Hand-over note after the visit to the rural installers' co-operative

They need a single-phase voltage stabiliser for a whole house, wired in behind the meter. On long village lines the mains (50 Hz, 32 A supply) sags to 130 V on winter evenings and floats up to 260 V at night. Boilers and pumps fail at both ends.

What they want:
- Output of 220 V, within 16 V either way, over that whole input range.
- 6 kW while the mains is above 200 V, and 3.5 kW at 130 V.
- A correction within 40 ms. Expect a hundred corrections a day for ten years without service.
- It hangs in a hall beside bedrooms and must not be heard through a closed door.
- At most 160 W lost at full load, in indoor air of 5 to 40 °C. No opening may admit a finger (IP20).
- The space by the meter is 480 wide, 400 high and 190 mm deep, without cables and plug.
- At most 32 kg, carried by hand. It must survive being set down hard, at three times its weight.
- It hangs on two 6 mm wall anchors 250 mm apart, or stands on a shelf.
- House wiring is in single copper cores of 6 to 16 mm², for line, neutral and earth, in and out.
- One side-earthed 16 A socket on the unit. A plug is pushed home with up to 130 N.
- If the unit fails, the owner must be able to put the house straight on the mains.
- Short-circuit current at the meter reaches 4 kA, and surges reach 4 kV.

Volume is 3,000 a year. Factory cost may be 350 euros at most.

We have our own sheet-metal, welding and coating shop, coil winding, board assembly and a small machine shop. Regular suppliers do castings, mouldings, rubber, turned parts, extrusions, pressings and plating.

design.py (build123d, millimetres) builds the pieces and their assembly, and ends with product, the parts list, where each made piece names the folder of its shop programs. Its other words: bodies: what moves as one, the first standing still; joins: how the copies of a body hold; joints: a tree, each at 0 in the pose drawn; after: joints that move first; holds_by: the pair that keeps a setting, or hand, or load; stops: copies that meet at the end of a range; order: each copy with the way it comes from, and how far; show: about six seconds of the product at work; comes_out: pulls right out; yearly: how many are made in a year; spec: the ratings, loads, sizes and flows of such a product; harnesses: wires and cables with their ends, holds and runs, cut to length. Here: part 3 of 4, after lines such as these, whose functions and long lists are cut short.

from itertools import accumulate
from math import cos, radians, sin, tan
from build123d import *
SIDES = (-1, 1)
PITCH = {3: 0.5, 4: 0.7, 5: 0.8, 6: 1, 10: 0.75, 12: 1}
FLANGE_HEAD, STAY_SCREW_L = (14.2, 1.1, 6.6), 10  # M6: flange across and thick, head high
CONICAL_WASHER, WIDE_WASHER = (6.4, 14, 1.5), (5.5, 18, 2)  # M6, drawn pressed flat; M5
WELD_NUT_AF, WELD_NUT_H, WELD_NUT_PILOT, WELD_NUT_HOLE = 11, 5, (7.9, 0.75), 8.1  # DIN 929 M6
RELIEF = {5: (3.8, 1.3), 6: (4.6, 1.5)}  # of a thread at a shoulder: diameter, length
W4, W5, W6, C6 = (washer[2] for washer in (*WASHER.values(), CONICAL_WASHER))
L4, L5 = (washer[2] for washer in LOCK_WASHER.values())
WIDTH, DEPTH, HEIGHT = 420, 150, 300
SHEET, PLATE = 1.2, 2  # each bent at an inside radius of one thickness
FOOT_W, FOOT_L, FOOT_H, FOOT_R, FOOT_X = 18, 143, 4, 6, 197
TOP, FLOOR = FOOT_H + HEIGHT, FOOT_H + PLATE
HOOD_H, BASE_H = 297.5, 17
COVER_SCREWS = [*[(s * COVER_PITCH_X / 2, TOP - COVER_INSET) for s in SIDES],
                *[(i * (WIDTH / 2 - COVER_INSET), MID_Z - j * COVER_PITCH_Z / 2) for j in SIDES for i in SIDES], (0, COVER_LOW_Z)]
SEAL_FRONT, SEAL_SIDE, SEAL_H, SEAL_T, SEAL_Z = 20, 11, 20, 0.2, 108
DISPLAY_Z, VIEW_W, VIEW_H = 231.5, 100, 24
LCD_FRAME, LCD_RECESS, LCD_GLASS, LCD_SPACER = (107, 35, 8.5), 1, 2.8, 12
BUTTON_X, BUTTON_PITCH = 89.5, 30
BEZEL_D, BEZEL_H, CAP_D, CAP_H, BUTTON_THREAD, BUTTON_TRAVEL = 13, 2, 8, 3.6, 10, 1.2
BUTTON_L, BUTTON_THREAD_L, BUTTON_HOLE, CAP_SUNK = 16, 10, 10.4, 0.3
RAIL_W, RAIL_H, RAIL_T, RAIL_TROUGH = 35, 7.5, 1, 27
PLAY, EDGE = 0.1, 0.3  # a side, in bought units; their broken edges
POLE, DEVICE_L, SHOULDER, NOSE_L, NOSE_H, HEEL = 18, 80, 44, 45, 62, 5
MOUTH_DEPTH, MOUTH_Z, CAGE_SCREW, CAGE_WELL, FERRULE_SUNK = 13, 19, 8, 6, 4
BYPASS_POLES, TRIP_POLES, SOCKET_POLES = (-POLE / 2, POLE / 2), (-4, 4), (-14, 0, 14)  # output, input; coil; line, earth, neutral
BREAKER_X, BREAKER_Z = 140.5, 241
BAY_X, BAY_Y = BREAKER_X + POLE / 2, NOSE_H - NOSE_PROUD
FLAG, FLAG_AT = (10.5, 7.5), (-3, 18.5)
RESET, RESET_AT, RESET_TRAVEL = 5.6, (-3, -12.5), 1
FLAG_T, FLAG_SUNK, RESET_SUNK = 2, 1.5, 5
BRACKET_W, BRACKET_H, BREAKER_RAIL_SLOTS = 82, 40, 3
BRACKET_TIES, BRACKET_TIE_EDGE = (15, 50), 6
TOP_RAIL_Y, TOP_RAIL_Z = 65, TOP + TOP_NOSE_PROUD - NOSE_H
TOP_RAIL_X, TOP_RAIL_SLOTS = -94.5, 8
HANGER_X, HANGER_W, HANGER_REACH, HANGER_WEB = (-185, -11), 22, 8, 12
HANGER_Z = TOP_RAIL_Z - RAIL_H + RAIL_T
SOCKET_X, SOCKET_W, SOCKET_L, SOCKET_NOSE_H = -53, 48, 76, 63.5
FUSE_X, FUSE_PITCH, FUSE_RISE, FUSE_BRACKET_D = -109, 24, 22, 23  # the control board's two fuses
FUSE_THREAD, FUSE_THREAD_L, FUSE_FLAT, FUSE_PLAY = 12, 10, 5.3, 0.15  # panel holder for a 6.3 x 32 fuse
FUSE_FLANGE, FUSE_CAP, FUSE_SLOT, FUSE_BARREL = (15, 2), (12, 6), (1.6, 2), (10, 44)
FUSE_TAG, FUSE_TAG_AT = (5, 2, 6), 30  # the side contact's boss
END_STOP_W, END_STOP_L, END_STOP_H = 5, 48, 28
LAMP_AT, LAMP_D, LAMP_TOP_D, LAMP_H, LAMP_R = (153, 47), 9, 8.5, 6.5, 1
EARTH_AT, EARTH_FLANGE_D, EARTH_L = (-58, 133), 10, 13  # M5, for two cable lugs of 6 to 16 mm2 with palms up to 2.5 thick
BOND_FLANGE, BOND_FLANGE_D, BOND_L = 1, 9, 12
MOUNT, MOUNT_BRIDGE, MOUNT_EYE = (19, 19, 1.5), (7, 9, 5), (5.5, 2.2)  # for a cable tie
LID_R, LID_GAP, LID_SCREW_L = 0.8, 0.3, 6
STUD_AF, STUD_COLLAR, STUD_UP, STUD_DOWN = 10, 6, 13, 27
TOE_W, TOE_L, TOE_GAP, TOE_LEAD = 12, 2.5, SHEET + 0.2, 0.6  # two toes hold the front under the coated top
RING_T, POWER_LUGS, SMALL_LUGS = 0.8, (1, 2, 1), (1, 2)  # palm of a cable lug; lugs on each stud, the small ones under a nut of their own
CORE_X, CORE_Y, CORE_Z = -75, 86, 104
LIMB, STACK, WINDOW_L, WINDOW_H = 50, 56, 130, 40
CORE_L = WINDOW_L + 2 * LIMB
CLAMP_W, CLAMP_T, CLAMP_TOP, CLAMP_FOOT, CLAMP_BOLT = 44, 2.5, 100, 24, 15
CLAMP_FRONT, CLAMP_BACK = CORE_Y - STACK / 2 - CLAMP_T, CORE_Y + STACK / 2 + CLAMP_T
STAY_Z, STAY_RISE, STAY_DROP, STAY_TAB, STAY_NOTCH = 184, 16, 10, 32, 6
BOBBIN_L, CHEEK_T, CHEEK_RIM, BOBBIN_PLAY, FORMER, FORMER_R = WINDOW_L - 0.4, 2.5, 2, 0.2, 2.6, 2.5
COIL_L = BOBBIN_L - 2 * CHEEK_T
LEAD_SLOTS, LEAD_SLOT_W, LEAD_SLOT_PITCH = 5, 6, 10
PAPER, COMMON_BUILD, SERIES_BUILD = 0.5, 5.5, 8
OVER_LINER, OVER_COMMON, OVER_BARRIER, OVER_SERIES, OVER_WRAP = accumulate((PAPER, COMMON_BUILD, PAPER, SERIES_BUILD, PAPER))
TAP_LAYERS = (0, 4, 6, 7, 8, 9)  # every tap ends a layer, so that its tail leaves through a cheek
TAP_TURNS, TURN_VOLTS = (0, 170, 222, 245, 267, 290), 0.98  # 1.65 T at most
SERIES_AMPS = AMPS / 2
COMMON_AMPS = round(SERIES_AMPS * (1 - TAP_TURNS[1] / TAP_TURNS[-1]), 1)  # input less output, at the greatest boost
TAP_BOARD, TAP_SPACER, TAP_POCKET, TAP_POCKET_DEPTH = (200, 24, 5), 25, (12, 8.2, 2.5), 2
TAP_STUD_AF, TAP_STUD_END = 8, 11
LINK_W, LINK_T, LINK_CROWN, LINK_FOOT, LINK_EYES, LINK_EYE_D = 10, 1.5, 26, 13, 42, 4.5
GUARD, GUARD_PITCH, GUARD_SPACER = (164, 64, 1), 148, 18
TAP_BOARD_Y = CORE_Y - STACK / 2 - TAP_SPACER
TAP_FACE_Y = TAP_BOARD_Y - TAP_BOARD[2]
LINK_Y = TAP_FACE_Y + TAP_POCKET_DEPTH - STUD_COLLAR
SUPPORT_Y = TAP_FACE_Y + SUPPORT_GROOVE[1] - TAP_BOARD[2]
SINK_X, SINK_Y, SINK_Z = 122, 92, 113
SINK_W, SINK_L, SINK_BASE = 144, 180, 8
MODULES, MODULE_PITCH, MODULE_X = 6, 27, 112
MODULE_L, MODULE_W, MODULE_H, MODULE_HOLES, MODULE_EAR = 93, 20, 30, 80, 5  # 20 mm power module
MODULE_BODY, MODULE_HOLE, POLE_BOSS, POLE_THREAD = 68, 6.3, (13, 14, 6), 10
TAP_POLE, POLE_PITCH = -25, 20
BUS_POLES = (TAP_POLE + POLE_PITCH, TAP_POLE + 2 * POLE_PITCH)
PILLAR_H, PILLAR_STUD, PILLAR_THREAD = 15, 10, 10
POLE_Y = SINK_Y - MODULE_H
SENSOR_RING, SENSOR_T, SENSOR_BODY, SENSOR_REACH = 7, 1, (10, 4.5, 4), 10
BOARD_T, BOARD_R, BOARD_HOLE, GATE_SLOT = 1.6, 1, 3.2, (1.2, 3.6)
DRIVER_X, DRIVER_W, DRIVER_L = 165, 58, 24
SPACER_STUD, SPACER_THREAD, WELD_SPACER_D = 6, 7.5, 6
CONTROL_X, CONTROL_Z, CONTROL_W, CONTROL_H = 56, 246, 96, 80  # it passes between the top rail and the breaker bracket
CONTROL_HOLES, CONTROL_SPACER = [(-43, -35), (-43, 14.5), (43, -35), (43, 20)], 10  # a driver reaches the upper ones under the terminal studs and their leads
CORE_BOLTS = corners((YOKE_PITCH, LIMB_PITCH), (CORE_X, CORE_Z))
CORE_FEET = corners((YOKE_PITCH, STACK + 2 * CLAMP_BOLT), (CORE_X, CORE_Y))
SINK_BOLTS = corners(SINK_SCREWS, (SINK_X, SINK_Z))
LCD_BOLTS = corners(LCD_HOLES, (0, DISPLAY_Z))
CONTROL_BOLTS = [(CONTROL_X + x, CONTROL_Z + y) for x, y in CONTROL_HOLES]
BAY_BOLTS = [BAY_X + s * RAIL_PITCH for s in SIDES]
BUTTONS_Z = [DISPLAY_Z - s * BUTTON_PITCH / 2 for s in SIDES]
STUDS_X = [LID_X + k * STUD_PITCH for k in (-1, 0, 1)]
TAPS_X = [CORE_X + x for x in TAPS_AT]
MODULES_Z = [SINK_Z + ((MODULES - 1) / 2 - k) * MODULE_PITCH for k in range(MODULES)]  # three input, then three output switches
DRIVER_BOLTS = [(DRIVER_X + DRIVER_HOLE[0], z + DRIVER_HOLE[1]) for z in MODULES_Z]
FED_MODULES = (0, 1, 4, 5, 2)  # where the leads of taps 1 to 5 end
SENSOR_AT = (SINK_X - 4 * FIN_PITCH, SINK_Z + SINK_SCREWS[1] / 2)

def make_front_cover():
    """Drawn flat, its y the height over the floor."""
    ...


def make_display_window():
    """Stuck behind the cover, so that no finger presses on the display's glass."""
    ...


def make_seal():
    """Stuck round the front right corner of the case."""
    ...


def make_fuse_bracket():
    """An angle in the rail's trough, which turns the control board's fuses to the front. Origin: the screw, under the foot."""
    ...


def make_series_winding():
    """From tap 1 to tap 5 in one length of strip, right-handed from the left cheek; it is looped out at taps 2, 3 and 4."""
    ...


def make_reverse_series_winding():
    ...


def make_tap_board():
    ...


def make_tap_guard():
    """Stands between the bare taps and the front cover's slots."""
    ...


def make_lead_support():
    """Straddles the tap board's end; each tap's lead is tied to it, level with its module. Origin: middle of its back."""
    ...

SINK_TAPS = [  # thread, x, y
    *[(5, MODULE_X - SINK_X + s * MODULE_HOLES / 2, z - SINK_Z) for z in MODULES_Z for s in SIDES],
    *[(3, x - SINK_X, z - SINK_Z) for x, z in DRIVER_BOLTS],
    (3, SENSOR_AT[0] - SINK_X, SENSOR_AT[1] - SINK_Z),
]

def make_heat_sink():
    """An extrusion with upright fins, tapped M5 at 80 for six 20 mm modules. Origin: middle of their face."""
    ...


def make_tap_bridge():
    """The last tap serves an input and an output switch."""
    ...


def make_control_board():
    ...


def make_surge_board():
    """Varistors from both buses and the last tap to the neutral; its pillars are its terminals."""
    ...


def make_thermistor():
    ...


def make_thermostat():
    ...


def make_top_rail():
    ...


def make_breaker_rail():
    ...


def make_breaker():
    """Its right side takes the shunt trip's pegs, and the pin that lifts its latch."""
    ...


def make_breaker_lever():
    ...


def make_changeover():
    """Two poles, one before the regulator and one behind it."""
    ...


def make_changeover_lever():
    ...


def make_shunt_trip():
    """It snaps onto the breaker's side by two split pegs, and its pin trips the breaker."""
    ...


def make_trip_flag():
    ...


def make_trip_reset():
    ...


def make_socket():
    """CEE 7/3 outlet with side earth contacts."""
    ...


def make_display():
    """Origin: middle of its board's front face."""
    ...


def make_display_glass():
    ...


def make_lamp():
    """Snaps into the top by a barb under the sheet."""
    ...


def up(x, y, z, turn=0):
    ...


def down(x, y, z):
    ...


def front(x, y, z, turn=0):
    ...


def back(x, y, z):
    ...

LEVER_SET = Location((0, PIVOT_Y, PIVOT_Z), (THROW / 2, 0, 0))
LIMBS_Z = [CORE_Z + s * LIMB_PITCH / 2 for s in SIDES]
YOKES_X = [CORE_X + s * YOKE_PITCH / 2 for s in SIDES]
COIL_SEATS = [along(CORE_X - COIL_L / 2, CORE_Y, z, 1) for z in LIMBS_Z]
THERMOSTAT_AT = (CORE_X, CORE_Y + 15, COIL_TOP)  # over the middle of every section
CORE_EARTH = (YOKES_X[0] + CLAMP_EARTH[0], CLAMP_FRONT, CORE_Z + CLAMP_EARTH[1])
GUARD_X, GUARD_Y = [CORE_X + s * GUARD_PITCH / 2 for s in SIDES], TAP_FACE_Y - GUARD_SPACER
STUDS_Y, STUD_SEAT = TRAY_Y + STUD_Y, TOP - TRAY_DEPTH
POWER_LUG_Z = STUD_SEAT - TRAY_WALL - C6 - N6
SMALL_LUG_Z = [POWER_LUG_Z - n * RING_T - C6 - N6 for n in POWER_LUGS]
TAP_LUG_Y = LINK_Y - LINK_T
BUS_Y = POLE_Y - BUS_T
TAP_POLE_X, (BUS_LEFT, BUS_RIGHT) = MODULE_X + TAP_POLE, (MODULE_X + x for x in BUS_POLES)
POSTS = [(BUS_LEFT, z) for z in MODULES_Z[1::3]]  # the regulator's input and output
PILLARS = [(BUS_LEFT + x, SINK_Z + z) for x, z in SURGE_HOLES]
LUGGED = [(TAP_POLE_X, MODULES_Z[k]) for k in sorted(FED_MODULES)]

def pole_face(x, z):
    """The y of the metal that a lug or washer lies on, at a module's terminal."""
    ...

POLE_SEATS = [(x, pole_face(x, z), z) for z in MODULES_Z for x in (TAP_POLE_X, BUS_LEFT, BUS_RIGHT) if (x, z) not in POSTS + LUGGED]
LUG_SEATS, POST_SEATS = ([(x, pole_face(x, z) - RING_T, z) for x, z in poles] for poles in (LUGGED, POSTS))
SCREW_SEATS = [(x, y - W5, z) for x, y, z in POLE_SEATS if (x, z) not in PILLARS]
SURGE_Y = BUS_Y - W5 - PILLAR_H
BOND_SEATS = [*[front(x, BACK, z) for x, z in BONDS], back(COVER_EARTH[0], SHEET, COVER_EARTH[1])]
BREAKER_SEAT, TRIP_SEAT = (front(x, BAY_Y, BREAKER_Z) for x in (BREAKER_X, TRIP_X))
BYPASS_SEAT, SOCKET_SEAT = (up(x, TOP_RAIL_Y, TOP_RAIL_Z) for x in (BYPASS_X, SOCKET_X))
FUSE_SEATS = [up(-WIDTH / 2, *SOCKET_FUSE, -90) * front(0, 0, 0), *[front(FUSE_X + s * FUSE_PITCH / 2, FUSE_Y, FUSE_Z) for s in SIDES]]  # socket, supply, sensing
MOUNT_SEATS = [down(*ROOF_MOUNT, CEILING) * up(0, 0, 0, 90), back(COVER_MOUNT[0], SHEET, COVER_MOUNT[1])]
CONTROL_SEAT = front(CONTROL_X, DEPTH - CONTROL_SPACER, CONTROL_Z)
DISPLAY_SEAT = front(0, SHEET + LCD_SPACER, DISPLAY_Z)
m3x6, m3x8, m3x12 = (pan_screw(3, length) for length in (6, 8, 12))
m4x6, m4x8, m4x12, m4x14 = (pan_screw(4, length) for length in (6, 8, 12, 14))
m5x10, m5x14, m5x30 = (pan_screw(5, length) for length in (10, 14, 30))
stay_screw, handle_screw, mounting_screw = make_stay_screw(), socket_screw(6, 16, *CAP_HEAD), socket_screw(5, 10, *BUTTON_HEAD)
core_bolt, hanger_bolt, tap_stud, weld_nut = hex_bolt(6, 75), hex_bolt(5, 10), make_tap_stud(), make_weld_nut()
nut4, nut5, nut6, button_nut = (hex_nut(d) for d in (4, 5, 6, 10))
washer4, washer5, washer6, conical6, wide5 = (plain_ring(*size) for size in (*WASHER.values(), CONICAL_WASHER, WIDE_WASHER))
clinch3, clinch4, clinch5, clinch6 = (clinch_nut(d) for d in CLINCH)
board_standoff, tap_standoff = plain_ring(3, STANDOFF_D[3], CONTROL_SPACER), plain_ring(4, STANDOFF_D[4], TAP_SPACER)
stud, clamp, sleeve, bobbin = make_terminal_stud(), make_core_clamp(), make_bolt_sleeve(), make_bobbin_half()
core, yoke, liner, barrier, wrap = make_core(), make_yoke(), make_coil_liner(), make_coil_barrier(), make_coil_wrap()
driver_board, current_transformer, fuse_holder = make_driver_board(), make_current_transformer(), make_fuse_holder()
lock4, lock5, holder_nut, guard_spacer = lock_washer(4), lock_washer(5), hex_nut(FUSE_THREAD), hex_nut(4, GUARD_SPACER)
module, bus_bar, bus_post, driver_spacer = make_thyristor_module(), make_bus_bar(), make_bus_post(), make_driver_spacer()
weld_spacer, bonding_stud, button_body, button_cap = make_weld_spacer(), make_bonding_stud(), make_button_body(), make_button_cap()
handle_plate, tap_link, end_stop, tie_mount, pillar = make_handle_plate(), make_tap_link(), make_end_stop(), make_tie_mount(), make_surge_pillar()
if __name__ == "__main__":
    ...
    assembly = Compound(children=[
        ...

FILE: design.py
        *[place * barrier for place in COIL_SEATS],  # Coil barrier
        COIL_SEATS[0] * make_series_winding(),  # Series winding-1
        COIL_SEATS[1] * make_reverse_series_winding(),  # Reverse series winding-1
        *[place * wrap for place in COIL_SEATS],  # Coil wrap
        *[up(x, CORE_Y + s * STACK / 2, CORE_Z, 90 + 90 * s) * clamp for s in SIDES for x in YOKES_X],  # Core clamp
        *[front(x, CORE_Y, z) * sleeve for x, z in CORE_BOLTS],  # Bolt sleeve
        *[front(x, CLAMP_FRONT, z) * conical6 for x, z in CORE_BOLTS],  # Core washer
        *[back(x, CLAMP_BACK, z) * washer6 for x, z in CORE_BOLTS],  # Insulating washer
        *[front(x, CLAMP_FRONT - C6, z) * core_bolt for x, z in CORE_BOLTS],  # Core bolt
        *[back(x, CLAMP_BACK + W6, z) * nut6 for x, z in CORE_BOLTS],  # Core nut
        *[up(x, y, FLOOR + CLAMP_T) * clinch5 for x, y in CORE_FEET],  # Clamp nut
        *[down(x, y, FOOT_H) * lock5 for x, y in CORE_FEET],  # Mounting washer
        *[down(x, y, FOOT_H - L5) * mounting_screw for x, y in CORE_FEET],  # Mounting screw
        back(*CORE_EARTH) * Pos(0, 0, CLAMP_T) * clinch4,  # Core earth nut-1
        front(*CORE_EARTH) * Pos(0, 0, RING_T) * lock4,  # Toothed lock washer-5
        front(*CORE_EARTH) * Pos(0, 0, RING_T + L4) * m4x8,  # Core earth screw-1
        *[front(x, CLAMP_BACK - CLAMP_T, STAY_Z) * stay_screw for x in YOKES_X],  # Stay screw
        *[front(x, CLAMP_FRONT + CLAMP_T, CORE_Z) * tap_standoff for x in YOKES_X],  # Tap standoff
        front(CORE_X, TAP_BOARD_Y, CORE_Z) * make_tap_board(),  # Tap board-1
        front(YOKES_X[1], SUPPORT_Y + TAP_BOARD[2], SINK_Z, 90) * make_lead_support(),  # Lead support-1
        *[front(x, y, CORE_Z) * m4x14 for x, y in zip(YOKES_X, (TAP_FACE_Y, SUPPORT_Y))],  # Tap board screw
        *[front(x, LINK_Y + STUD_COLLAR, CORE_Z) * tap_stud for x in TAPS_X],  # Tap stud
        *[front(x, LINK_Y, CORE_Z) * tap_link for x in TAPS_X],  # Tap link
        *[front(x, TAP_LUG_Y - RING_T, CORE_Z) * washer5 for x in TAPS_X],  # Tap washer
        *[front(x, TAP_LUG_Y - RING_T - W5, CORE_Z) * nut5 for x in TAPS_X],  # Tap nut
        *[back(x, TAP_BOARD_Y, CORE_Z) * washer5 for x in TAPS_X],  # Tap washer
        *[back(x, TAP_BOARD_Y + W5, CORE_Z) * nut5 for x in TAPS_X],  # Tap lock nut
        *[front(x, TAP_FACE_Y, CORE_Z) * guard_spacer for x in GUARD_X],  # Guard spacer
        *[back(x, TAP_BOARD_Y, CORE_Z) * m4x12 for x in GUARD_X],  # Spacer screw
        front(CORE_X, GUARD_Y, CORE_Z) * make_tap_guard(),  # Tap guard-1
        *[front(x, GUARD_Y - GUARD[2], CORE_Z) * m4x8 for x in GUARD_X],  # Guard screw
        up(*THERMOSTAT_AT) * make_thermostat(),  # Thermostat-1

        front(SINK_X, SINK_Y, SINK_Z) * make_heat_sink(),  # Heat sink-1
        *[front(x, SINK_Y, z) * m4x14 for x, z in SINK_BOLTS],  # Sink screw
        *[front(MODULE_X, SINK_Y, z) * module for z in MODULES_Z],  # Thyristor module
        *[front(MODULE_X + s * MODULE_HOLES / 2, SINK_Y - MODULE_EAR, z) * washer5 for z in MODULES_Z for s in SIDES],  # Module washer
        *[front(MODULE_X + s * MODULE_HOLES / 2, SINK_Y - MODULE_EAR - W5, z) * m5x14 for z in MODULES_Z for s in SIDES],  # Module screw
        *[front((BUS_LEFT + BUS_RIGHT) / 2, POLE_Y, z) * bus_bar for z in MODULES_Z[1::3]],  # Bus bar
        front(TAP_POLE_X, POLE_Y, SINK_Z) * make_tap_bridge(),  # Tap bridge-1
        *[front(x, BUS_Y, z) * bus_post for x, z in POSTS],  # Bus post
        *[front(x, BUS_Y, z) * current_transformer for x, z in POSTS],  # Current transformer
        *[front(x, y, z) * washer5 for x, y, z in POLE_SEATS],  # Pole washer
        *[front(*seat) * m5x10 for seat in SCREW_SEATS],  # Pole screw
        *[front(x, BUS_Y - W5, z) * pillar for x, z in PILLARS],  # Surge pillar
        front(BUS_LEFT, SURGE_Y, SINK_Z) * make_surge_board(),  # Surge board-1
        *[front(x, SURGE_Y - BOARD_T, z) * washer5 for x, z in PILLARS],  # Surge washer
        *[front(x, SURGE_Y - BOARD_T - W5, z) * m5x10 for x, z in PILLARS],  # Surge screw
        *[front(x, y, z) * washer5 for x, y, z in LUG_SEATS + POST_SEATS],  # Lug washer
        *[front(x, y - W5, z) * m5x10 for x, y, z in LUG_SEATS],  # Lug screw
        *[front(x, y - W5, z) * m5x30 for x, y, z in POST_SEATS],  # Post screw
        *[front(x, SINK_Y, z) * driver_spacer for x, z in DRIVER_BOLTS],  # Driver spacer
        *[front(DRIVER_X, POLE_Y, z) * driver_board for z in MODULES_Z],  # Driver board
        *[front(x, POLE_Y - BOARD_T, z) * m3x8 for x, z in DRIVER_BOLTS],  # Driver screw
        front(SENSOR_AT[0], SINK_Y, SENSOR_AT[1]) * make_thermistor(),  # Thermistor-1
        front(SENSOR_AT[0], SINK_Y - SENSOR_T, SENSOR_AT[1]) * m3x8,  # Thermistor screw-1
        CONTROL_SEAT * make_control_board(),  # Control board-1
        *[front(x, DEPTH - CONTROL_SPACER - BOARD_T, z) * m3x6 for x, z in CONTROL_BOLTS],  # Board screw

        up(TOP_RAIL_X, TOP_RAIL_Y, TOP_RAIL_Z) * make_top_rail(),  # Top rail-1
        *[down(x, TOP_RAIL_Y, TOP_RAIL_Z - RAIL_H) * wide5 for x in HANGER_X],  # Hanger washer
        *[down(x, TOP_RAIL_Y, TOP_RAIL_Z - RAIL_H - WIDE_WASHER[2]) * hanger_bolt for x in HANGER_X],  # Hanger bolt
        BYPASS_SEAT * make_changeover(),  # Changeover-1
        BYPASS_SEAT * LEVER_SET * make_changeover_lever(),  # Changeover lever-1
        up(FUSE_X, TOP_RAIL_Y, HANGER_Z) * make_fuse_bracket(),  # Fuse bracket-1
        up(FUSE_X, TOP_RAIL_Y, HANGER_Z + PLATE) * clinch4,  # Bracket nut-3
        down(FUSE_X, TOP_RAIL_Y, TOP_RAIL_Z - RAIL_H) * m4x6,  # Rail screw-1
        FUSE_SEATS[0] * fuse_holder,  # Fuse holder-1
        *[place * fuse_holder for place in FUSE_SEATS[1:]],  # Control fuse holder
        *[place * down(0, 0, -panel) * holder_nut for place, panel in zip(FUSE_SEATS, (SHEET, PLATE, PLATE))],  # Holder nut
        SOCKET_SEAT * make_socket(),  # Socket-1
        up(*LAMP_AT, TOP) * make_lamp(),  # Lamp-1
        front(BAY_X, BAY_Y, BREAKER_Z) * make_breaker_rail(),  # Breaker rail-1
        *[front(x, BAY_Y + RAIL_H - RAIL_T, BREAKER_Z) * m4x6 for x in BAY_BOLTS],  # Rail screw
        BREAKER_SEAT * make_breaker(),  # Breaker-1
        BREAKER_SEAT * LEVER_SET * make_breaker_lever(),  # Breaker lever-1
        TRIP_SEAT * make_shunt_trip(),  # Shunt trip-1
        TRIP_SEAT * Location((*FLAG_AT, NOSE_H - FLAG_SUNK)) * make_trip_flag(),  # Trip flag-1
        TRIP_SEAT * Location((*RESET_AT, NOSE_H - RESET_SUNK)) * make_trip_reset(),  # Trip reset-1
        *[front(BAY_X + s * (POLE + END_STOP_W / 2), BAY_Y, BREAKER_Z) * end_stop for s in SIDES],  # End stop

        front(0, SHEET, 0) * make_front_cover(),  # Front cover-1
        *[back(x, SHEET, z) * weld_spacer for x, z in LCD_BOLTS],  # Weld spacer
        back(0, SHEET, DISPLAY_Z) * make_display_window(),  # Display window-1
        DISPLAY_SEAT * make_display(),  # Display-1
        DISPLAY_SEAT * Pos(0, 0, LCD_FRAME[2] - LCD_RECESS) * make_display_glass(),  # Display glass-1
        *[back(x, SHEET + LCD_SPACER + BOARD_T, z) * m3x6 for x, z in LCD_BOLTS],  # Display screw
        *[front(BUTTON_X, 0, z) * button_body for z in BUTTONS_Z],  # Button body
        *[front(BUTTON_X, 0, z) * button_cap for z in BUTTONS_Z],  # Button cap
        *[back(BUTTON_X, SHEET, z) * button_nut for z in BUTTONS_Z],  # Button nut
        *[front(x, 0, z) * washer4 for x, z in COVER_SCREWS],  # Cover washer
        *[front(x, -W4, z) * m4x8 for x, z in COVER_SCREWS],  # Cover screw
        up(WIDTH / 2, 0, SEAL_Z) * make_seal(),  # Tamper label-1
    ])


# ======== The product

def copies(piece, last, first=1):
    return [f"{piece}-{k}" for k in range(first, last + 1)]


def made(name, material, finish):
    return {name: {"folder": name.lower().replace(" ", "_"), "material": material, "finish": finish}}


def standard(size, *names, **more):
    return {name: {"bought": size, **more} for name in names}


def thread(d, start, end, male=False):
    return {"male": male, "d": d, "pitch": PITCH[d], "from": list(start), "to": list(end)}


def put(names, way, travel=30):
    return {"put": [names] if isinstance(names, str) else names, "from": way, "travel": travel}


UP, DOWN, FRONT, REAR, LEFT, RIGHT = [0, 0, 1], [0, 0, -1], [0, -1, 0], [0, 1, 0], [-1, 0, 0], [1, 0, 0]
STEEL, PAINT, GREY, WHITE, BLUE = "steel DC01", "#e2e3e0 paint", "#dcddda plastic", "#ecece8 plastic", "#1560b0 plastic"
CORE_STEEL, WINDING, PAPER_LOOK = "grain-oriented electrical steel", "copper winding", "#e6dcb8 plastic"
WINDINGS = (("Common winding", "Series winding"), ("Reverse common winding", "Reverse series winding"))  # of the lower and the upper coil
BREAKER = "miniature circuit breaker 1P C32 230 V 32 A 4.5 kA, DIN rail"
CHANGEOVER = "modular changeover switch, two poles, 400 V 40 A, break before make, DIN rail"
TRIP = "shunt trip release 110 to 415 V AC, clips to the breaker, DIN rail"
HOLDER = "panel fuse holder M12 x 1, 500 V 20 A, tabs 6.3, with ceramic fuse 6.3x32 {}, breaks 10 kA"
DISPLAY = "LCD module 16 x 2, 122 x 44, 5 V 0.5 W"
BUTTON = "push button switch 10 mm, momentary, 24 V 0.1 A, tabs 2.8"

pieces = {
    **made("Base", STEEL, PAINT), **made("Hood", "steel HC300LA", PAINT), **made("Back panel", STEEL, PAINT), **made("Front cover", STEEL, PAINT),
    **made("Terminal cover", STEEL, PAINT), **made("Hanging lug", "structural steel S355", PAINT), **made("Rail hanger", STEEL, PAINT),
    **made("Sink bracket", STEEL, PAINT), **made("Breaker bracket", STEEL, PAINT), **made("Handle plate", "mild steel S235", PAINT),
    **made("Core stay", STEEL, PAINT), **made("Handle", "PA6-GF30", GREY), **made("Foot", "PP", GREY),
    **made("Terminal base", "PBT-GF30 V0", "black plastic"), **made("Terminal stud", "brass C360", "brass"),
    **made("Core", CORE_STEEL, "steel"), **made("Yoke", CORE_STEEL, "steel"), **made("Core clamp", STEEL, "zinc steel"),
    **made("Bolt sleeve", "filament-wound GRP", "#b9b070 plastic"), **made("Bobbin half", "PBT-GF30 V0", "black plastic"),
    **made("Coil liner", "insulation winding", PAPER_LOOK), **made("Coil barrier", "insulation winding", PAPER_LOOK),
    **made("Common winding", WINDING, "copper"), **made("Series winding", WINDING, "copper"),
    **made("Reverse common winding", WINDING, "copper"), **made("Reverse series winding", WINDING, "copper"),
    **made("Coil wrap", "insulation winding", PAPER_LOOK),
    **made("Tap board", "GPO-3 laminate", "#8c2f24 plastic"), **made("Tap link", "copper ETP", "tin"),
    **made("Heat sink", "aluminium 6063-T6", "aluminium"), **made("Bus bar", "copper ETP", "tin"), **made("Tap bridge", "copper ETP", "tin"),
    **made("Bus post", "brass C360", "brass"),
    **made("Control board", "FR4", "green plastic"), **made("Driver board", "FR4", "green plastic"),
    **made("Tap stud", "brass C360", "brass"), **made("Lead support", "GPO-3 laminate", "#8c2f24 plastic"),
    **made("Cable clamp", "PBT-GF30 V0", "black plastic"), **made("Display window", "PC", "clear"),
    **made("Socket hanger", STEEL, PAINT), **made("Fuse bracket", STEEL, "zinc steel"), **made("Tap guard", "PC V0", "black plastic"),
    **made("Surge board", "FR4", "green plastic"),

    **standard(BREAKER, "Breaker", finish=WHITE, material="PA6 V0", grams=100),
    **standard(BREAKER, "Breaker lever", finish=BLUE, material="PA6 V0", grams=3),
    **standard(CHANGEOVER, "Changeover", finish=WHITE, material="PA6 V0", grams=160),
    **standard(CHANGEOVER, "Changeover lever", finish=BLUE, material="PA6 V0", grams=6),
    **standard(TRIP, "Shunt trip", finish=WHITE, material="PA6 V0", grams=75),
    **standard(TRIP, "Trip flag", finish="#f58220 plastic", material="PA6 V0", grams=0.2),
    **standard(TRIP, "Trip reset", finish=BLUE, material="PA6 V0", grams=0.3),

    **standard("modular socket outlet CEE 7/3 250 V 16 A, DIN rail", "Socket", finish=WHITE, material="PC V0", grams=95),
    **{name: {"bought": HOLDER.format(fuse), "finish": "black plastic", "material": "PBT-GF30 V0", "grams": 14,
              "threads": [thread(FUSE_THREAD, (0, 0, 0), (0, 0, -FUSE_THREAD_L), True)]}
       for name, fuse in (("Fuse holder", "T16 A 250 V"), ("Control fuse holder", "T2 A 500 V"))},
    **standard("snap-on end stop 5 mm, DIN rail", "End stop", finish="grey plastic", material="PA6 V0", grams=5),
    **standard("DIN rail 35 x 7.5 slotted, 200 long", "Top rail", finish="zinc steel", material="galvanised steel DX51D"),
    **standard("DIN rail 35 x 7.5 slotted, 75 long", "Breaker rail", finish="zinc steel", material="galvanised steel DX51D"),
    **standard("LED indicator lamp, orange, 2 V 10 mA, snap-in 8 mm, with leads", "Lamp", finish="#e8700f plastic", material="PC", grams=3),
    **standard(DISPLAY, "Display", finish="black plastic", material="FR4", grams=55),
    **standard(DISPLAY, "Display glass", finish="#a9bea6 plastic", material="glass", grams=17),
    **standard(BUTTON, "Button body", finish=WHITE, material="PA6", grams=3, threads=[thread(BUTTON_THREAD, (0, 0, 0), (0, 0, -BUTTON_THREAD_L), True)]),
    **standard(BUTTON, "Button cap", finish="black plastic", material="PA6", grams=0.5),
    **standard("dual thyristor module 1600 V 55 A, 93 x 20, isolated base, gate 100 mA at most", "Thyristor module", finish="#d8d5c8 plastic",
               material="PBT-GF30 V0", grams=95, threads=[thread(5, (x, 0, MODULE_H), (x, 0, MODULE_H - POLE_THREAD)) for x in (TAP_POLE, *BUS_POLES)]),
    **standard("ring current transformer 50 A 1000:1, window 13, potted for bare bars, 4 kV, 125 C, with leads", "Current transformer",
               finish="black plastic", material="PBT-GF30 V0", grams=20),
    **standard("NTC thermistor 10k in a ring lug M3, with leads", "Thermistor", finish="tin", grams=2),
    **standard("bimetal thermostat 120 C, normally closed, insulated, with leads", "Thermostat", finish=WHITE, material="PPS-GF40", grams=3),
    **standard("weld standoff ISO 13918 IT M3 x 12", "Weld spacer", finish="steel", material="mild steel S235",
               threads=[thread(3, (0, 0, LCD_SPACER), (0, 0, LCD_SPACER - SPACER_THREAD))]),
    **standard("hexagon weld nut DIN 929 M6", "Weld nut", finish="steel", material="mild steel S235",
               threads=[thread(6, (0, 0, -WELD_NUT_PILOT[1]), (0, 0, WELD_NUT_H))]),
    **standard("pan head screw M4 x 6 with captive toothed washer, DIN 6900-4", "Terminal cover screw", finish="zinc steel", material="cold-heading steel C10C",
               threads=[thread(4, (0, 0, 0), (0, 0, L4 - LID_SCREW_L), True)]),
    **standard("serrated hexagon flange bolt DIN 6921 M6 x 10", "Stay screw", finish="zinc steel", material="bolt steel 23MnB4",
               threads=[thread(6, (0, 0, 0), (0, 0, -STAY_SCREW_L), True)]),
    **standard("flanged earthing weld stud M4 x 12", "Bonding stud", finish="steel", material="mild steel S235",
               threads=[thread(4, (0, 0, BOND_FLANGE), (0, 0, BOND_L), True)]),
    **standard("flanged earthing weld stud M5 x 13", "Earth stud", finish="steel", material="stainless steel 304",
               threads=[thread(5, (0, 0, BOND_FLANGE), (0, 0, EARTH_L), True)]),
    **standard("brass hexagon spacer M5 x 15, male-female", "Surge pillar", finish="tin", material="brass C360",
               threads=[thread(5, (0, 0, 0), (0, 0, -PILLAR_STUD), True), thread(5, (0, 0, PILLAR_H), (0, 0, PILLAR_H - PILLAR_THREAD))]),
    **standard("nylon hexagon spacer M3 x 30, male-female", "Driver spacer", finish=WHITE, material="PA6",
               threads=[thread(3, (0, 0, 0), (0, 0, -SPACER_STUD), True), thread(3, (0, 0, MODULE_H), (0, 0, MODULE_H - SPACER_THREAD))]),
    **standard("nylon hexagon spacer M4 x 18, female-female", "Guard spacer", finish=WHITE, material="PA6", threads=[thread(4, (0, 0, 0), (0, 0, GUARD_SPACER))]),
    **standard("angled push-on tab 6.3 x 0.8 for an M4 stud, DIN 46342", "Earth tab", finish="tin", material="brass C260"),
    **standard("self-adhesive cable tie mount 19 x 19", "Tie mount", finish=WHITE, material="PA6"),
    **standard("tamper-evident adhesive label 31 x 20", "Tamper label", finish="white plastic", material="PET", flexible=True),

    **standard("ISO7045 M3x6", "Foot screw", "Board screw", "Display screw"),
    **standard("ISO7045 M3x8", "Driver screw", "Thermistor screw"), **standard("ISO7045 M3x12", "Cable clamp screw"),
    **standard("ISO7045 M4x6", "Rail screw"),
    **standard("ISO7045 M4x8", "Cover screw", "Terminal base screw", "Guard screw", "Core earth screw"),
    **standard("ISO7045 M4x12", "Spacer screw"), **standard("ISO7045 M4x14", "Sink screw", "Tap board screw"),
    **standard("ISO7045 M5x10", "Pole screw", "Lug screw", "Surge screw"), **standard("ISO7045 M5x14", "Module screw"), **standard("ISO7045 M5x30", "Post screw"),
    **standard("ISO4762 M6x16", "Handle screw"),
    **standard("ISO7380 M5x10", "Mounting screw"),
    **standard("ISO4017 M6x75", "Core bolt"), **standard("ISO4017 M5x10", "Hanger bolt"),
    **standard("ISO4032 M4", "Bonding nut"), **standard("ISO4032 M5", "Earth nut"),
    **standard("ISO4032 M5", "Tap nut", "Tap lock nut", finish="brass"),
    **standard("ISO4032 M6", "Core nut"), **standard("ISO4032 M6", "Terminal nut", finish="brass"), **standard("ISO4035 M10x0.75", "Button nut"),
    **standard("ISO4035 M12x1", "Holder nut"),
    **standard("ISO7089 M4", "Cover washer"),
    **standard("toothed lock washer DIN 6797 A 4.3", "Toothed lock washer", finish="zinc steel", material="spring steel"),
    **standard("toothed lock washer DIN 6797 A 5.3", "Mounting washer", finish="zinc steel", material="spring steel"),
    **standard("conical washer DIN 6796 5.3 x 11", "Tap washer", "Module washer", "Pole washer", "Lug washer", "Surge washer", "Earth spring washer",
               finish="zinc steel", material="spring steel"),
    **standard("conical washer DIN 6796 6.4 x 14", "Core washer", "Terminal washer", finish="zinc steel", material="spring steel"),
    **standard("ISO7089 M6", "Handle washer"), **standard("wide washer DIN 440 5.5 x 18", "Hanger washer", finish="zinc steel", material="mild steel S235"),
    **standard("glass-epoxy washer 6.4 x 12 x 1.6", "Insulating washer", finish="#b9b070 plastic", material="G10 laminate"),
    **standard("CLINCH M3", "Cable clamp nut", "Foot nut"), **standard("CLINCH M4", "Hood nut", "Base nut", "Sink nut", "Bracket nut", "Core earth nut"),
    **standard("CLINCH M5", "Hanger nut", "Clamp nut"), **standard("CLINCH M6", "Stay nut"),
    **standard(f"STANDOFF M3x{CONTROL_SPACER}", "Board standoff"), **standard(f"STANDOFF M4x{TAP_SPACER}", "Tap standoff"),
}
pieces["Heat sink"]["threads"] = [thread(d, (x, y, 0), (x, y, -SINK_BASE)) for d, x, y in SINK_TAPS]
for name, d, below, above in (("Terminal stud", 6, STUD_DOWN, STUD_UP), ("Tap stud", 5, TAP_STUD_END, TAP_STUD_END)):
    pieces[name]["threads"] = [thread(d, (0, 0, -RELIEF[d][1]), (0, 0, -below), True),
                               thread(d, (0, 0, STUD_COLLAR + RELIEF[d][1]), (0, 0, STUD_COLLAR + above), True)]

LINKS = copies("Tap link", len(TAP_TURNS))
SWITCHES = range(1, MODULES + 1)
HANGERS = ["Rail hanger-1", "Socket hanger-1"]
CLAMP_NUTS = {1: 1, 2: 3, 3: 2, 4: 4}  # clamp: its nut
joins = [
    # Spot welds at 60 or less. A lug has two side by side through the hood's flange, which has one more 22 to each side of it,
    # and one each through stay and base; the stay's outermost lie behind its screws. Nuts are projection welded, studs stud welded.
    *[[a, b, "weld"] for a, b in (("Hood-1", "Base-1"), ("Back panel-1", "Hood-1"), ("Back panel-1", "Base-1"))],
    *[[c, "Back panel-1", "weld"] for c in (*copies("Hanging lug", 2), *copies("Sink bracket", 2), "Breaker bracket-1", "Core stay-1", *copies("Bonding stud", 3))],
    *[[c, "Hood-1", "weld"] for c in (*HANGERS, *copies("Handle plate", 2), "Earth stud-1")],
    *[[f"Weld nut-{k}", f"Handle plate-{(k + 1) // 2}", "weld"] for k in range(1, 5)],
    *[[c, "Front cover-1", "weld"] for c in (*copies("Weld spacer", 4), "Bonding stud-4")],
    # clinch parts
    *[[c, "Hood-1", "press"] for c in copies("Hood nut", 10) + copies("Cable clamp nut", 2)],
    *[[c, "Back panel-1", "press"] for c in copies("Board standoff", 4)],
    *[[c, "Breaker bracket-1", "press"] for c in copies("Bracket nut", 2)],
    *[[c, "Core stay-1", "press"] for c in copies("Stay nut", 2)],
    *[[c, "Base-1", "press"] for c in (*copies("Foot nut", 4), "Base nut-1")],
    *[[f"Hanger nut-{k}", hanger, "press"] for k, hanger in enumerate(HANGERS, 1)], ["Bracket nut-3", "Fuse bracket-1", "press"],
    *[[f"Sink nut-{k}", f"Sink bracket-{(k + 1) // 2}", "press"] for k in range(1, 5)],
    *[[f"Clamp nut-{nut}", f"Core clamp-{k}", "press"] for k, nut in CLAMP_NUTS.items()],
    *[[f"Tap standoff-{k}", f"Core clamp-{k}", "press"] for k in (1, 2)], ["Core earth nut-1", "Core clamp-1", "press"],
    *[[f"Bobbin half-{k}", f"Core-{(k + 1) // 2}", "glue"] for k in range(1, 5)],
    *[[c, f"{common}-1", "glue"] for k, (common, _) in enumerate(WINDINGS, 1) for c in (*copies("Bobbin half", 2 * k, 2 * k - 1), f"Coil liner-{k}", f"Coil barrier-{k}")],
    *[[f"{paper}-{k}", f"{series}-1", "glue"] for k, (_, series) in enumerate(WINDINGS, 1) for paper in ("Coil barrier", "Coil wrap")],
    ["Thermostat-1", "Coil wrap-2", "glue"],
    *[[f"Current transformer-{k}", f"Bus bar-{k}", "glue"] for k in (1, 2)],  # bedded in silicone
    # the devices' own rail clips
    *[[c, "Top rail-1", "snap"] for c in ("Changeover-1", "Socket-1")],
    *[[c, "Breaker rail-1", "snap"] for c in ("Breaker-1", "Shunt trip-1", *copies("End stop", 2))],
    ["Shunt trip-1", "Breaker-1", "snap"], ["Lamp-1", "Hood-1", "snap"],
    *[[f"Driver board-{k}", f"Thyristor module-{k}", "solder"] for k in SWITCHES],
    ["Display window-1", "Front cover-1", "glue"], ["Tie mount-1", "Hood-1", "glue"], ["Tie mount-2", "Front cover-1", "glue"],
    ["Tamper label-1", "Front cover-1", "glue"], ["Tamper label-1", "Hood-1", "glue"],
]

IN, RAIL_DROP, RAIL_OUT = DEPTH + 20, 25, 120  # through the open front
order = [
    # the welded body
    put("Base-1", UP), put(copies("Foot nut", 4), UP), put("Base nut-1", REAR, 10),
    *[{"group": f"hanger {k}", "steps": [put(hanger, UP), put(f"Hanger nut-{k}", UP, 10)]} for k, hanger in enumerate(HANGERS, 1)],
    *[{"group": f"handle plate {k}", "steps": [put(f"Handle plate-{k}", UP), put(copies("Weld nut", 2 * k, 2 * k - 1), DOWN)]} for k in (1, 2)],
    {"group": "hood", "steps": [put("Hood-1", UP), put(copies("Hood nut", 6), REAR, 10), put(copies("Hood nut", 10, 7) + copies("Cable clamp nut", 2), DOWN),
                                *[put(f"@{group} {k}", DOWN) for group in ("handle plate", "hanger") for k in (1, 2)], put("Earth stud-1", UP)]},
    put("@hood", UP),
    *[{"group": f"sink bracket {k}", "steps": [put(f"Sink bracket-{k}", UP), put(copies("Sink nut", 2 * k, 2 * k - 1), REAR, 10)]} for k in (1, 2)],
    {"group": "breaker bracket", "steps": [put("Breaker bracket-1", UP), put(copies("Bracket nut", 2), REAR, 10)]},
    {"group": "core stay", "steps": [put("Core stay-1", UP), put(copies("Stay nut", 2), REAR, 10)]},
    {"group": "back", "steps": [put("Back panel-1", UP), put(copies("Board standoff", 4), REAR), put(copies("Bonding stud", 3), FRONT),
                                put(copies("Hanging lug", 2), REAR), put("@sink bracket 1", FRONT), put("@sink bracket 2", FRONT),
                                put("@breaker bracket", FRONT), put("@core stay", FRONT)]},
    put("@back", REAR, 100),
    # after coating
    put(copies("Foot", 2), DOWN), put(copies("Foot screw", 4), DOWN),
    put(copies("Handle", 2), UP), put(copies("Handle washer", 4), UP, 50), put(copies("Handle screw", 4), UP, 50),
    put("Earth spring washer-1", UP), put("Earth nut-1", UP),
    # the upper compartment
    {"group": "terminal block", "steps": [put("Terminal base-1", UP), put(copies("Terminal stud", 3), UP, 50),
                                          put(copies("Terminal washer", 3), DOWN), put(copies("Terminal nut", 3), DOWN),
                                          put(copies("Terminal washer", 11, 9), UP), put(copies("Terminal nut", 11, 9), UP)]},
    {"put": ["@terminal block"], "path": [[0, TOE_L - EDGE, 0], [0, 0, 50]]},
    put(copies("Terminal base screw", 2), UP), put("Cable clamp-1", UP), put(copies("Cable clamp screw", 2), UP),
    put("Lamp-1", UP), put("Fuse holder-1", LEFT, 50), put("Holder nut-1", RIGHT, 50), {"put": ["Tie mount-1"], "path": [[0, 0, -50], [0, -IN, 0]]},
    # the transformer
    *[{"group": f"coil {k}", "steps": [put(f"Bobbin half-{2 * k - 1}", LEFT), put(f"Bobbin half-{2 * k}", RIGHT),
                                       *[{"put": [layer], "in_place": "wound"}
                                         for layer in (f"Coil liner-{k}", f"{common}-1", f"Coil barrier-{k}", f"{series}-1", f"Coil wrap-{k}")],
                                       put(f"Core-{k}", RIGHT, CORE_L)]} for k, (common, series) in enumerate(WINDINGS, 1)],
    *[{"group": f"clamp {k}", "steps": [put(f"Core clamp-{k}", UP), put(f"Clamp nut-{nut}", UP, 10), *[put(f"Tap standoff-{k}", REAR)] * (k < 3),
                                        *[put("Core earth nut-1", REAR)] * (k == 1)]} for k, nut in CLAMP_NUTS.items()],
    {"group": "tap board", "steps": [put("Tap board-1", UP), put(copies("Tap stud", 6), FRONT),
                                     put(copies("Tap washer", 12, 7), REAR), put(copies("Tap lock nut", 6), REAR),
                                     put(copies("Spacer screw", 2), REAR), put(copies("Guard spacer", 2), FRONT)]},
    {"group": "transformer", "steps": [put("@coil 1", UP), put("Yoke-1", LEFT, 60), put("@coil 2", UP, 80), put("Yoke-2", RIGHT, 60),
                                       put(copies("Bolt sleeve", 4), FRONT, 70), put("@clamp 1", FRONT), put("@clamp 2", FRONT), put("@clamp 3", REAR), put("@clamp 4", REAR),
                                       put(copies("Core washer", 4), FRONT), put(copies("Core bolt", 4), FRONT, 80),
                                       put(copies("Insulating washer", 4), REAR), put(copies("Core nut", 4), REAR),
                                       put("@tap board", FRONT), put("Lead support-1", FRONT), put(copies("Tap board screw", 2), FRONT),
                                       put(LINKS, FRONT), put("Thermostat-1", UP)]},
    {"put": ["@transformer"], "path": [[0, 0, 2], [0, -15, 0], [0, 0, BASE_H], [0, -IN, 0]]},
    # it stands on the base and is drawn against the stay; only then are its feet screwed down
    {"put": copies("Stay screw", 2), "path": [[0, -20, 0], [0, 0, 35], [0, -IN, 0]]},
    put(copies("Mounting washer", 4), DOWN), put(copies("Mounting screw", 4), DOWN),
    # the switch stack: each module floats without its screws until its own board is screwed down
    *[{"group": f"switch {k}", "steps": [put(f"Thyristor module-{k}", UP), put(f"Driver board-{k}", FRONT)]} for k in SWITCHES],
    {"group": "switch stack", "steps": [put("Heat sink-1", UP), put(copies("Driver spacer", MODULES), FRONT),
                                        *[put(f"@switch {k}", FRONT, 50) for k in SWITCHES], put(copies("Driver screw", MODULES), FRONT),
                                        put(copies("Module washer", 2 * MODULES), FRONT, 50), put(copies("Module screw", 2 * MODULES), FRONT, 50),
                                        put([*copies("Bus bar", 2), "Tap bridge-1"], FRONT),
                                        put(copies("Pole washer", len(POLE_SEATS)), FRONT), put(copies("Pole screw", len(SCREW_SEATS)), FRONT),
                                        put(copies("Surge pillar", len(PILLARS)), FRONT),
                                        put(copies("Current transformer", 2), FRONT), put("Thermistor-1", FRONT, 50), put("Thermistor screw-1", FRONT, 50)]},
    put("@switch stack", FRONT, IN),
    put(copies("Sink screw", 4), FRONT, 60),
    # the earth leads and those of the socket's fuse go on while nothing stands before them
    put([*copies("Toothed lock washer", 3), "Toothed lock washer-5"], FRONT, IN), put([*copies("Bonding nut", 3), "Core earth screw-1"], FRONT, IN),
    # the top rail is wired while it is held lowered and drawn out, with all its screws before the case; its leads let it come out so far again
    {"group": "fuses", "steps": [put("Fuse bracket-1", UP), put("Bracket nut-3", UP, 10), put(copies("Control fuse holder", 2), FRONT, 50),
                                 put(copies("Holder nut", 3, 2), REAR, 50)]},
    {"group": "top rail", "steps": [put("Top rail-1", UP), put("@fuses", UP), put("Rail screw-1", DOWN),
                                    put(["Changeover-1", "Changeover lever-1"], UP), put("Socket-1", UP)]},
    {"put": ["@top rail"], "path": [[0, 0, -RAIL_DROP], [0, -RAIL_OUT, 0]]},  # it passes over the transformer, and a spanner reaches its bolts
    put(copies("Hanger washer", 2), DOWN, 15), put(copies("Hanger bolt", 2), DOWN, 15),
    # the breaker
    put("Breaker rail-1", FRONT, 80), put(copies("Rail screw", 3, 2), FRONT, 80),
    {"group": "breaker", "steps": [put(["Breaker-1", "Breaker lever-1"], UP), put(["Shunt trip-1", "Trip flag-1", "Trip reset-1"], RIGHT)]},
    put("@breaker", FRONT, 70), put(copies("End stop", 2), FRONT, 70),
    # the control board goes in and out face down, between top rail and breaker, which stay in place; all its leads are plugged
    {"put": ["Control board-1"], "turn": {"at": [CONTROL_X, CLAMP_BACK, CORE_Z + CLAMP_TOP], "axis": RIGHT, "angle": 72}, "path": [[0, 0, 12], [0, -IN, 0]]},
    put(copies("Board screw", 4), FRONT, IN),
    # the power wiring is laid, and its lugs are screwed down
    put(copies("Bus post", 2), FRONT, IN),
    put([*copies("Lug washer", len(LUGGED + POSTS)), *copies("Tap washer", 6)], FRONT, IN),
    put([*copies("Lug screw", len(LUGGED)), *copies("Post screw", 2), *copies("Tap nut", 6)], FRONT, IN),
    put("Surge board-1", FRONT, IN), put(copies("Surge washer", len(PILLARS)), FRONT, IN), put(copies("Surge screw", len(PILLARS)), FRONT, IN),
    put("Tap guard-1", FRONT), put(copies("Guard screw", 2), FRONT),
    *[{"put": copies(piece, *tier), "path": [[0, 0, -20], [0, -IN, 0]]} for tier in ((6, 4), (8, 7)) for piece in ("Terminal washer", "Terminal nut")],
    # the covers
    {"group": "front", "steps": [put("Front cover-1", UP), put([*copies("Weld spacer", 4), "Bonding stud-4"], REAR),
                                 put("Display window-1", REAR), put(["Display-1", "Display glass-1"], REAR), put(copies("Display screw", 4), REAR),
                                 *[put([f"Button body-{k}", f"Button cap-{k}"], FRONT) for k in (1, 2)], put(copies("Button nut", 2), REAR),
                                 put("Earth tab-1", REAR), put("Toothed lock washer-4", REAR), put("Bonding nut-4", REAR), put("Tie mount-2", REAR)]},
    put("@front", FRONT, 45), put(copies("Cover washer", 7), FRONT), put(copies("Cover screw", 7), FRONT),
    put("Tamper label-1", [1, -1, 0]),
    put("Terminal cover-1", UP), put(copies("Terminal cover screw", 2), UP),
]


def ring(on, d, at, out, axis):
    return {"on": on, "by": f"ring M{d}", "at": list(at), "out": list(out), "row": axis}


def cage(on, place, x, side, length=DEVICE_L):
    """A ferrule in the terminal at one end of a modular device, its collar inside the mouth."""
    seat, beyond = ((place * Pos(x, side * (length / 2 - k), MOUTH_Z)).position for k in (FERRULE_SUNK, FERRULE_SUNK - 1))
    return {"on": on, "by": "ferrule", "at": [round(v, 2) for v in seat], "out": [round(v) for v in beyond - seat]}


def stud_lug(k, out, z=POWER_LUG_Z):
    return ring(f"Terminal stud-{k}", 6, (STUDS_X[k - 1], STUDS_Y, z), out, DOWN)


def small_lug(k, out, layer=0):
    return {**stud_lug(k, out, SMALL_LUG_Z[k - 1] - layer * RING_T), "after": "Terminal nut-4"}


def tap_lug(k, out):
    return ring(LINKS[k], 5, (TAPS_X[k], TAP_LUG_Y, CORE_Z), out, FRONT)


def pole_lug(on, x, k, out):
    return ring(on, 5, (x, pole_face(x, MODULES_Z[k - 1]), MODULES_Z[k - 1]), out, FRONT)


def earth_lug(k, out):
    return ring(f"Bonding stud-{k}", 4, (BOND_SEATS[k - 1] * Pos(0, 0, BOND_FLANGE)).position, out, FRONT)


def push_on(on, place, at, out):
    """An insulated, locking receptacle; at and out are in the piece's own frame."""
    seat, beyond = ((place * Pos(point)).position for point in (Vector(at), Vector(at) + Vector(*out)))
    return {"on": on, "by": "spade 6.3", "at": [round(v, 2) for v in seat], "out": [round(v) for v in beyond - seat]}


def fuse_tab(k, fused):
    """The supply comes to the end contact, and the fused lead leaves at the side."""
    on = ("Fuse holder-1", *copies("Control fuse holder", 2))[k]
    return push_on(on, FUSE_SEATS[k], *(((0, FUSE_FLAT, -FUSE_TAG_AT), (0, 1, -1)) if fused else ((0, 0, -FUSE_BARREL[1]), DOWN)))


def changeover(x, side):
    return cage("Changeover-1", BYPASS_SEAT, x, side)


def socket(pole):
    return cage("Socket-1", SOCKET_SEAT, SOCKET_POLES[pole], 1, SOCKET_L)


def control(ref):
    return {"board": "Control board-1", "ref": ref}


def tails(on, at, out, row, by="lead", pitch=2):
    return {"on": on, "by": by, "at": list(at), "out": out, "row": row, "pitch": pitch}


def later(end, step=None):
    """The end of a lead that hangs loose until a later step."""
    return {**end, "after": step or WIRED}


def lead(name, net, size, amps, start, end, *way, after=None, cover=None, **holds):
    run = ["a", *way, "b"]
    return {"name": name, "after": after or WIRED, "ends": {"a": start, "b": end}, "holds": holds, "runs": [{"via": run, "cover": cover} if cover else run],
            "wires": [[net, "a.1", "b.1", size, amps]]}


def pair(name, nets, pins, size, amps, start, end, *way, **holds):
    return {**lead(name, "", size, amps, start, end, *way, **holds),
            "wires": [[net, f"a.{pin}", f"b.{k}", size, amps] for k, (net, pin) in enumerate(zip(nets, pins), 1)]}


def coil_tail(limb, series, tap, slot, length):
    """A winding's own conductor, in a silicone sleeve, through a slot of the cheek to the eye of its tap link."""
    s, end, winding = SIDES[limb], SIDES[TAP_LAYERS[tap] % 2], WINDINGS[limb][series]
    x, z = CORE_X + end * COIL_L / 2, LIMBS_Z[limb] + s * slot * LEAD_SLOT_PITCH
    y = CORE_Y - STACK / 2 - FORMER - (OVER_SERIES - SERIES_BUILD / 2 if series else OVER_COMMON - COMMON_BUILD / 2)
    eye = (TAPS_X[tap] + (tap == 1) * SIDES[series] * LINK_W / 4, TAP_BOARD_Y + LINK_T / 2, CORE_Z + s * LINK_EYES / 2)
    return lead(f"{winding} to tap {tap}", f"TAP{tap}" if tap else "N", f"{4 if series else 2.5} mm2 white silicone", SERIES_AMPS if series else COMMON_AMPS,
                tails(f"{winding}-1", (x, y, z), [end, 0, 0], UP), tails(LINKS[tap], eye, [end, -1, s * bool(tap)], RIGHT, "solder"),
                length, [x + end * TAIL_BEND, y - TAIL_BEND, z], [x, TAIL_Y, z], after=LINKS[0])


def tie(on, at, way):
    return {"tie": on, "at": list(at), "along": way, "after": WIRED}


def rail_tie(side, across):
    """Under the top rail, through the slot between fuses and socket, and round its front or rear lip."""
    x = (FUSE_X + FUSE_PITCH + SOCKET_X - SOCKET_W / 2) / 2
    return {**tie("Top rail-1", (x, TOP_RAIL_Y + side * RAIL_TROUGH / 4, TOP_RAIL_Z - RAIL_H - across / 2), LEFT), "after": BENCH}


def mount_tie(k, way):
    return tie(f"Tie mount-{k}", (MOUNT_SEATS[k - 1] * Pos(0, 0, MOUNT_BRIDGE[2] + TIED)).position, way)


def bracket_tie(side, edge, slot):
    """On the upper or lower edge of a wall of the breaker bracket."""
    x, z = BAY_X + side * (BRACKET_W - SHEET) / 2, BREAKER_Z + edge * (BRACKET_H / 2 + 2.5)
    return tie("Breaker bracket-1", (x, BAY_Y + RAIL_H + BRACKET_TIES[slot], z), FRONT)


def tap_lead(tap, out, on, length):
    """From a tap, over the lead support, to its switch."""
    k = FED_MODULES[tap - 1]
    return lead(f"Tap {tap}", f"TAP{tap}", TAP, 32, tap_lug(tap, out), pole_lug(on, TAP_POLE_X, k + 1, LEFT), length, "support", 79,
                support=tie("Lead support-1", (YOKES_X[1], SUPPORT_Y - TIED, MODULES_Z[k]), RIGHT))


def gate_fork(k):
    return {"at": [DRIVER_BOLTS[0][0], 32, MODULES_Z[k - 1] + 24], "along": DOWN}


# Supplies and loads
#   Mains, 125 to 265 V, 32 A: input stud, breaker, the changeover's input pole, current transformer 1, input bus; modules 1 to 3 feed taps 1, 2 and 5.
#   Output, 220 V, 32 A, falling to 19 A at 125 V in: taps 5, 3 and 4, modules 4 to 6, output bus, current transformer 2, the output pole, output stud.
#   Bypass, 32 A, with the lever forward: a link joins both poles, and buses, modules and transformer are cut off at both ends.
#   Socket, 16 A: output pole, fuse in the left side; breaker and both current transformers see this current.
#   Control, 230 V, 45 mA, from the breaker in both positions through a T2 A fuse; the output is sensed through a second one. The board bears 400 V,
#   and gives 5 V, 0.75 A of its 1 A for gates, display, lamp, buttons and sensors, and the mains for the shunt trip.
#   Gates, 5 V, 0.3 A for each of the two driver boards that fire: a steady, isolated drive, which takes nothing from the load's current.
#   Surges, 4 kV: varistors on both buses and the last tap, with a lead of their own to the neutral stud, keep every idle switch under its 1600 V.
#   A decoder lets one input and one output switch fire at a time. The coil's thermostat blocks it and trips the breaker, without the controller,
#   which may hold that trip off only in bypass, when it finds output voltage but no current in either bus.
#   The controller's program is no part of this design. It must phase the transformer in over ten cycles; fire the next switch only when that bus's
#   current is zero; and drop the gates and trip within a cycle if the input exceeds output times ratio by 10 A, which shows a short between taps.
#   No lead ahead of a fuse is under 2.5 mm2, which bears a short circuit until the breaker opens. Low-voltage leads near the mains are sleeved.
#   Earth: the welded top stud earths the body; leads from its inner studs earth socket, front cover and core; toothed washers bond each core clamp.
EARLY, BENCH, WIRED = "Sink screw-1", "Socket-1", "Bus post-1"  # steps: before the top rail comes, while it is held before the case, and when everything is in
LINE, TAP, EARTH, BRANCH = "6 mm2 brown silicone", "6 mm2 black silicone", "2.5 mm2 green-yellow flex", "2.5 mm2 brown PTFE"
TIED = 3  # from a tied lead's middle to what it lies on
TAIL_BEND, TAIL_Y = 13, 22
TAILS = ((0, 0, -2, 67), (0, 1, -1, 85), (1, 1, 0, 95), (1, 2, 1, 115), (1, 4, 2, 135), (1, 3, 1, 95), (1, 5, -1, 75))  # series, tap, slot, length
GATE_PINS, GATE_AMPS = ("GND", "GATE", "+5V"), 0.3  # of a driver board that fires
DISPLAY_NETS = ("GND", "+5V", "CONTRAST", "RS", "GND", "E", "D4", "D5", "D6", "D7", "LIGHT", "GND")
PANEL_PINS = [*[(net, f"display.{k}") for k, net in enumerate(DISPLAY_NETS, 1)], ("UP", "up.1"), ("GND", "up.2"), ("DOWN", "down.1"), ("GND", "down.2")]
harnesses = [
    lead("Line in", "L_IN", LINE, 32, stud_lug(3, RIGHT), cage("Breaker-1", BREAKER_SEAT, 0, 1), 85),
    tap_lead(1, (1, 0, 2), "Thyristor module-1", 145),
    tap_lead(2, (1, 0, 2), "Thyristor module-2", 112),
    tap_lead(3, (1, 0, -2), "Thyristor module-5", 68),
    tap_lead(4, (1, 0, -2), "Thyristor module-6", 100),
    tap_lead(5, (1, 0, 1), "Tap bridge-1", 43),
    *[coil_tail(limb, *tail) for tail in TAILS for limb in (0, 1)],
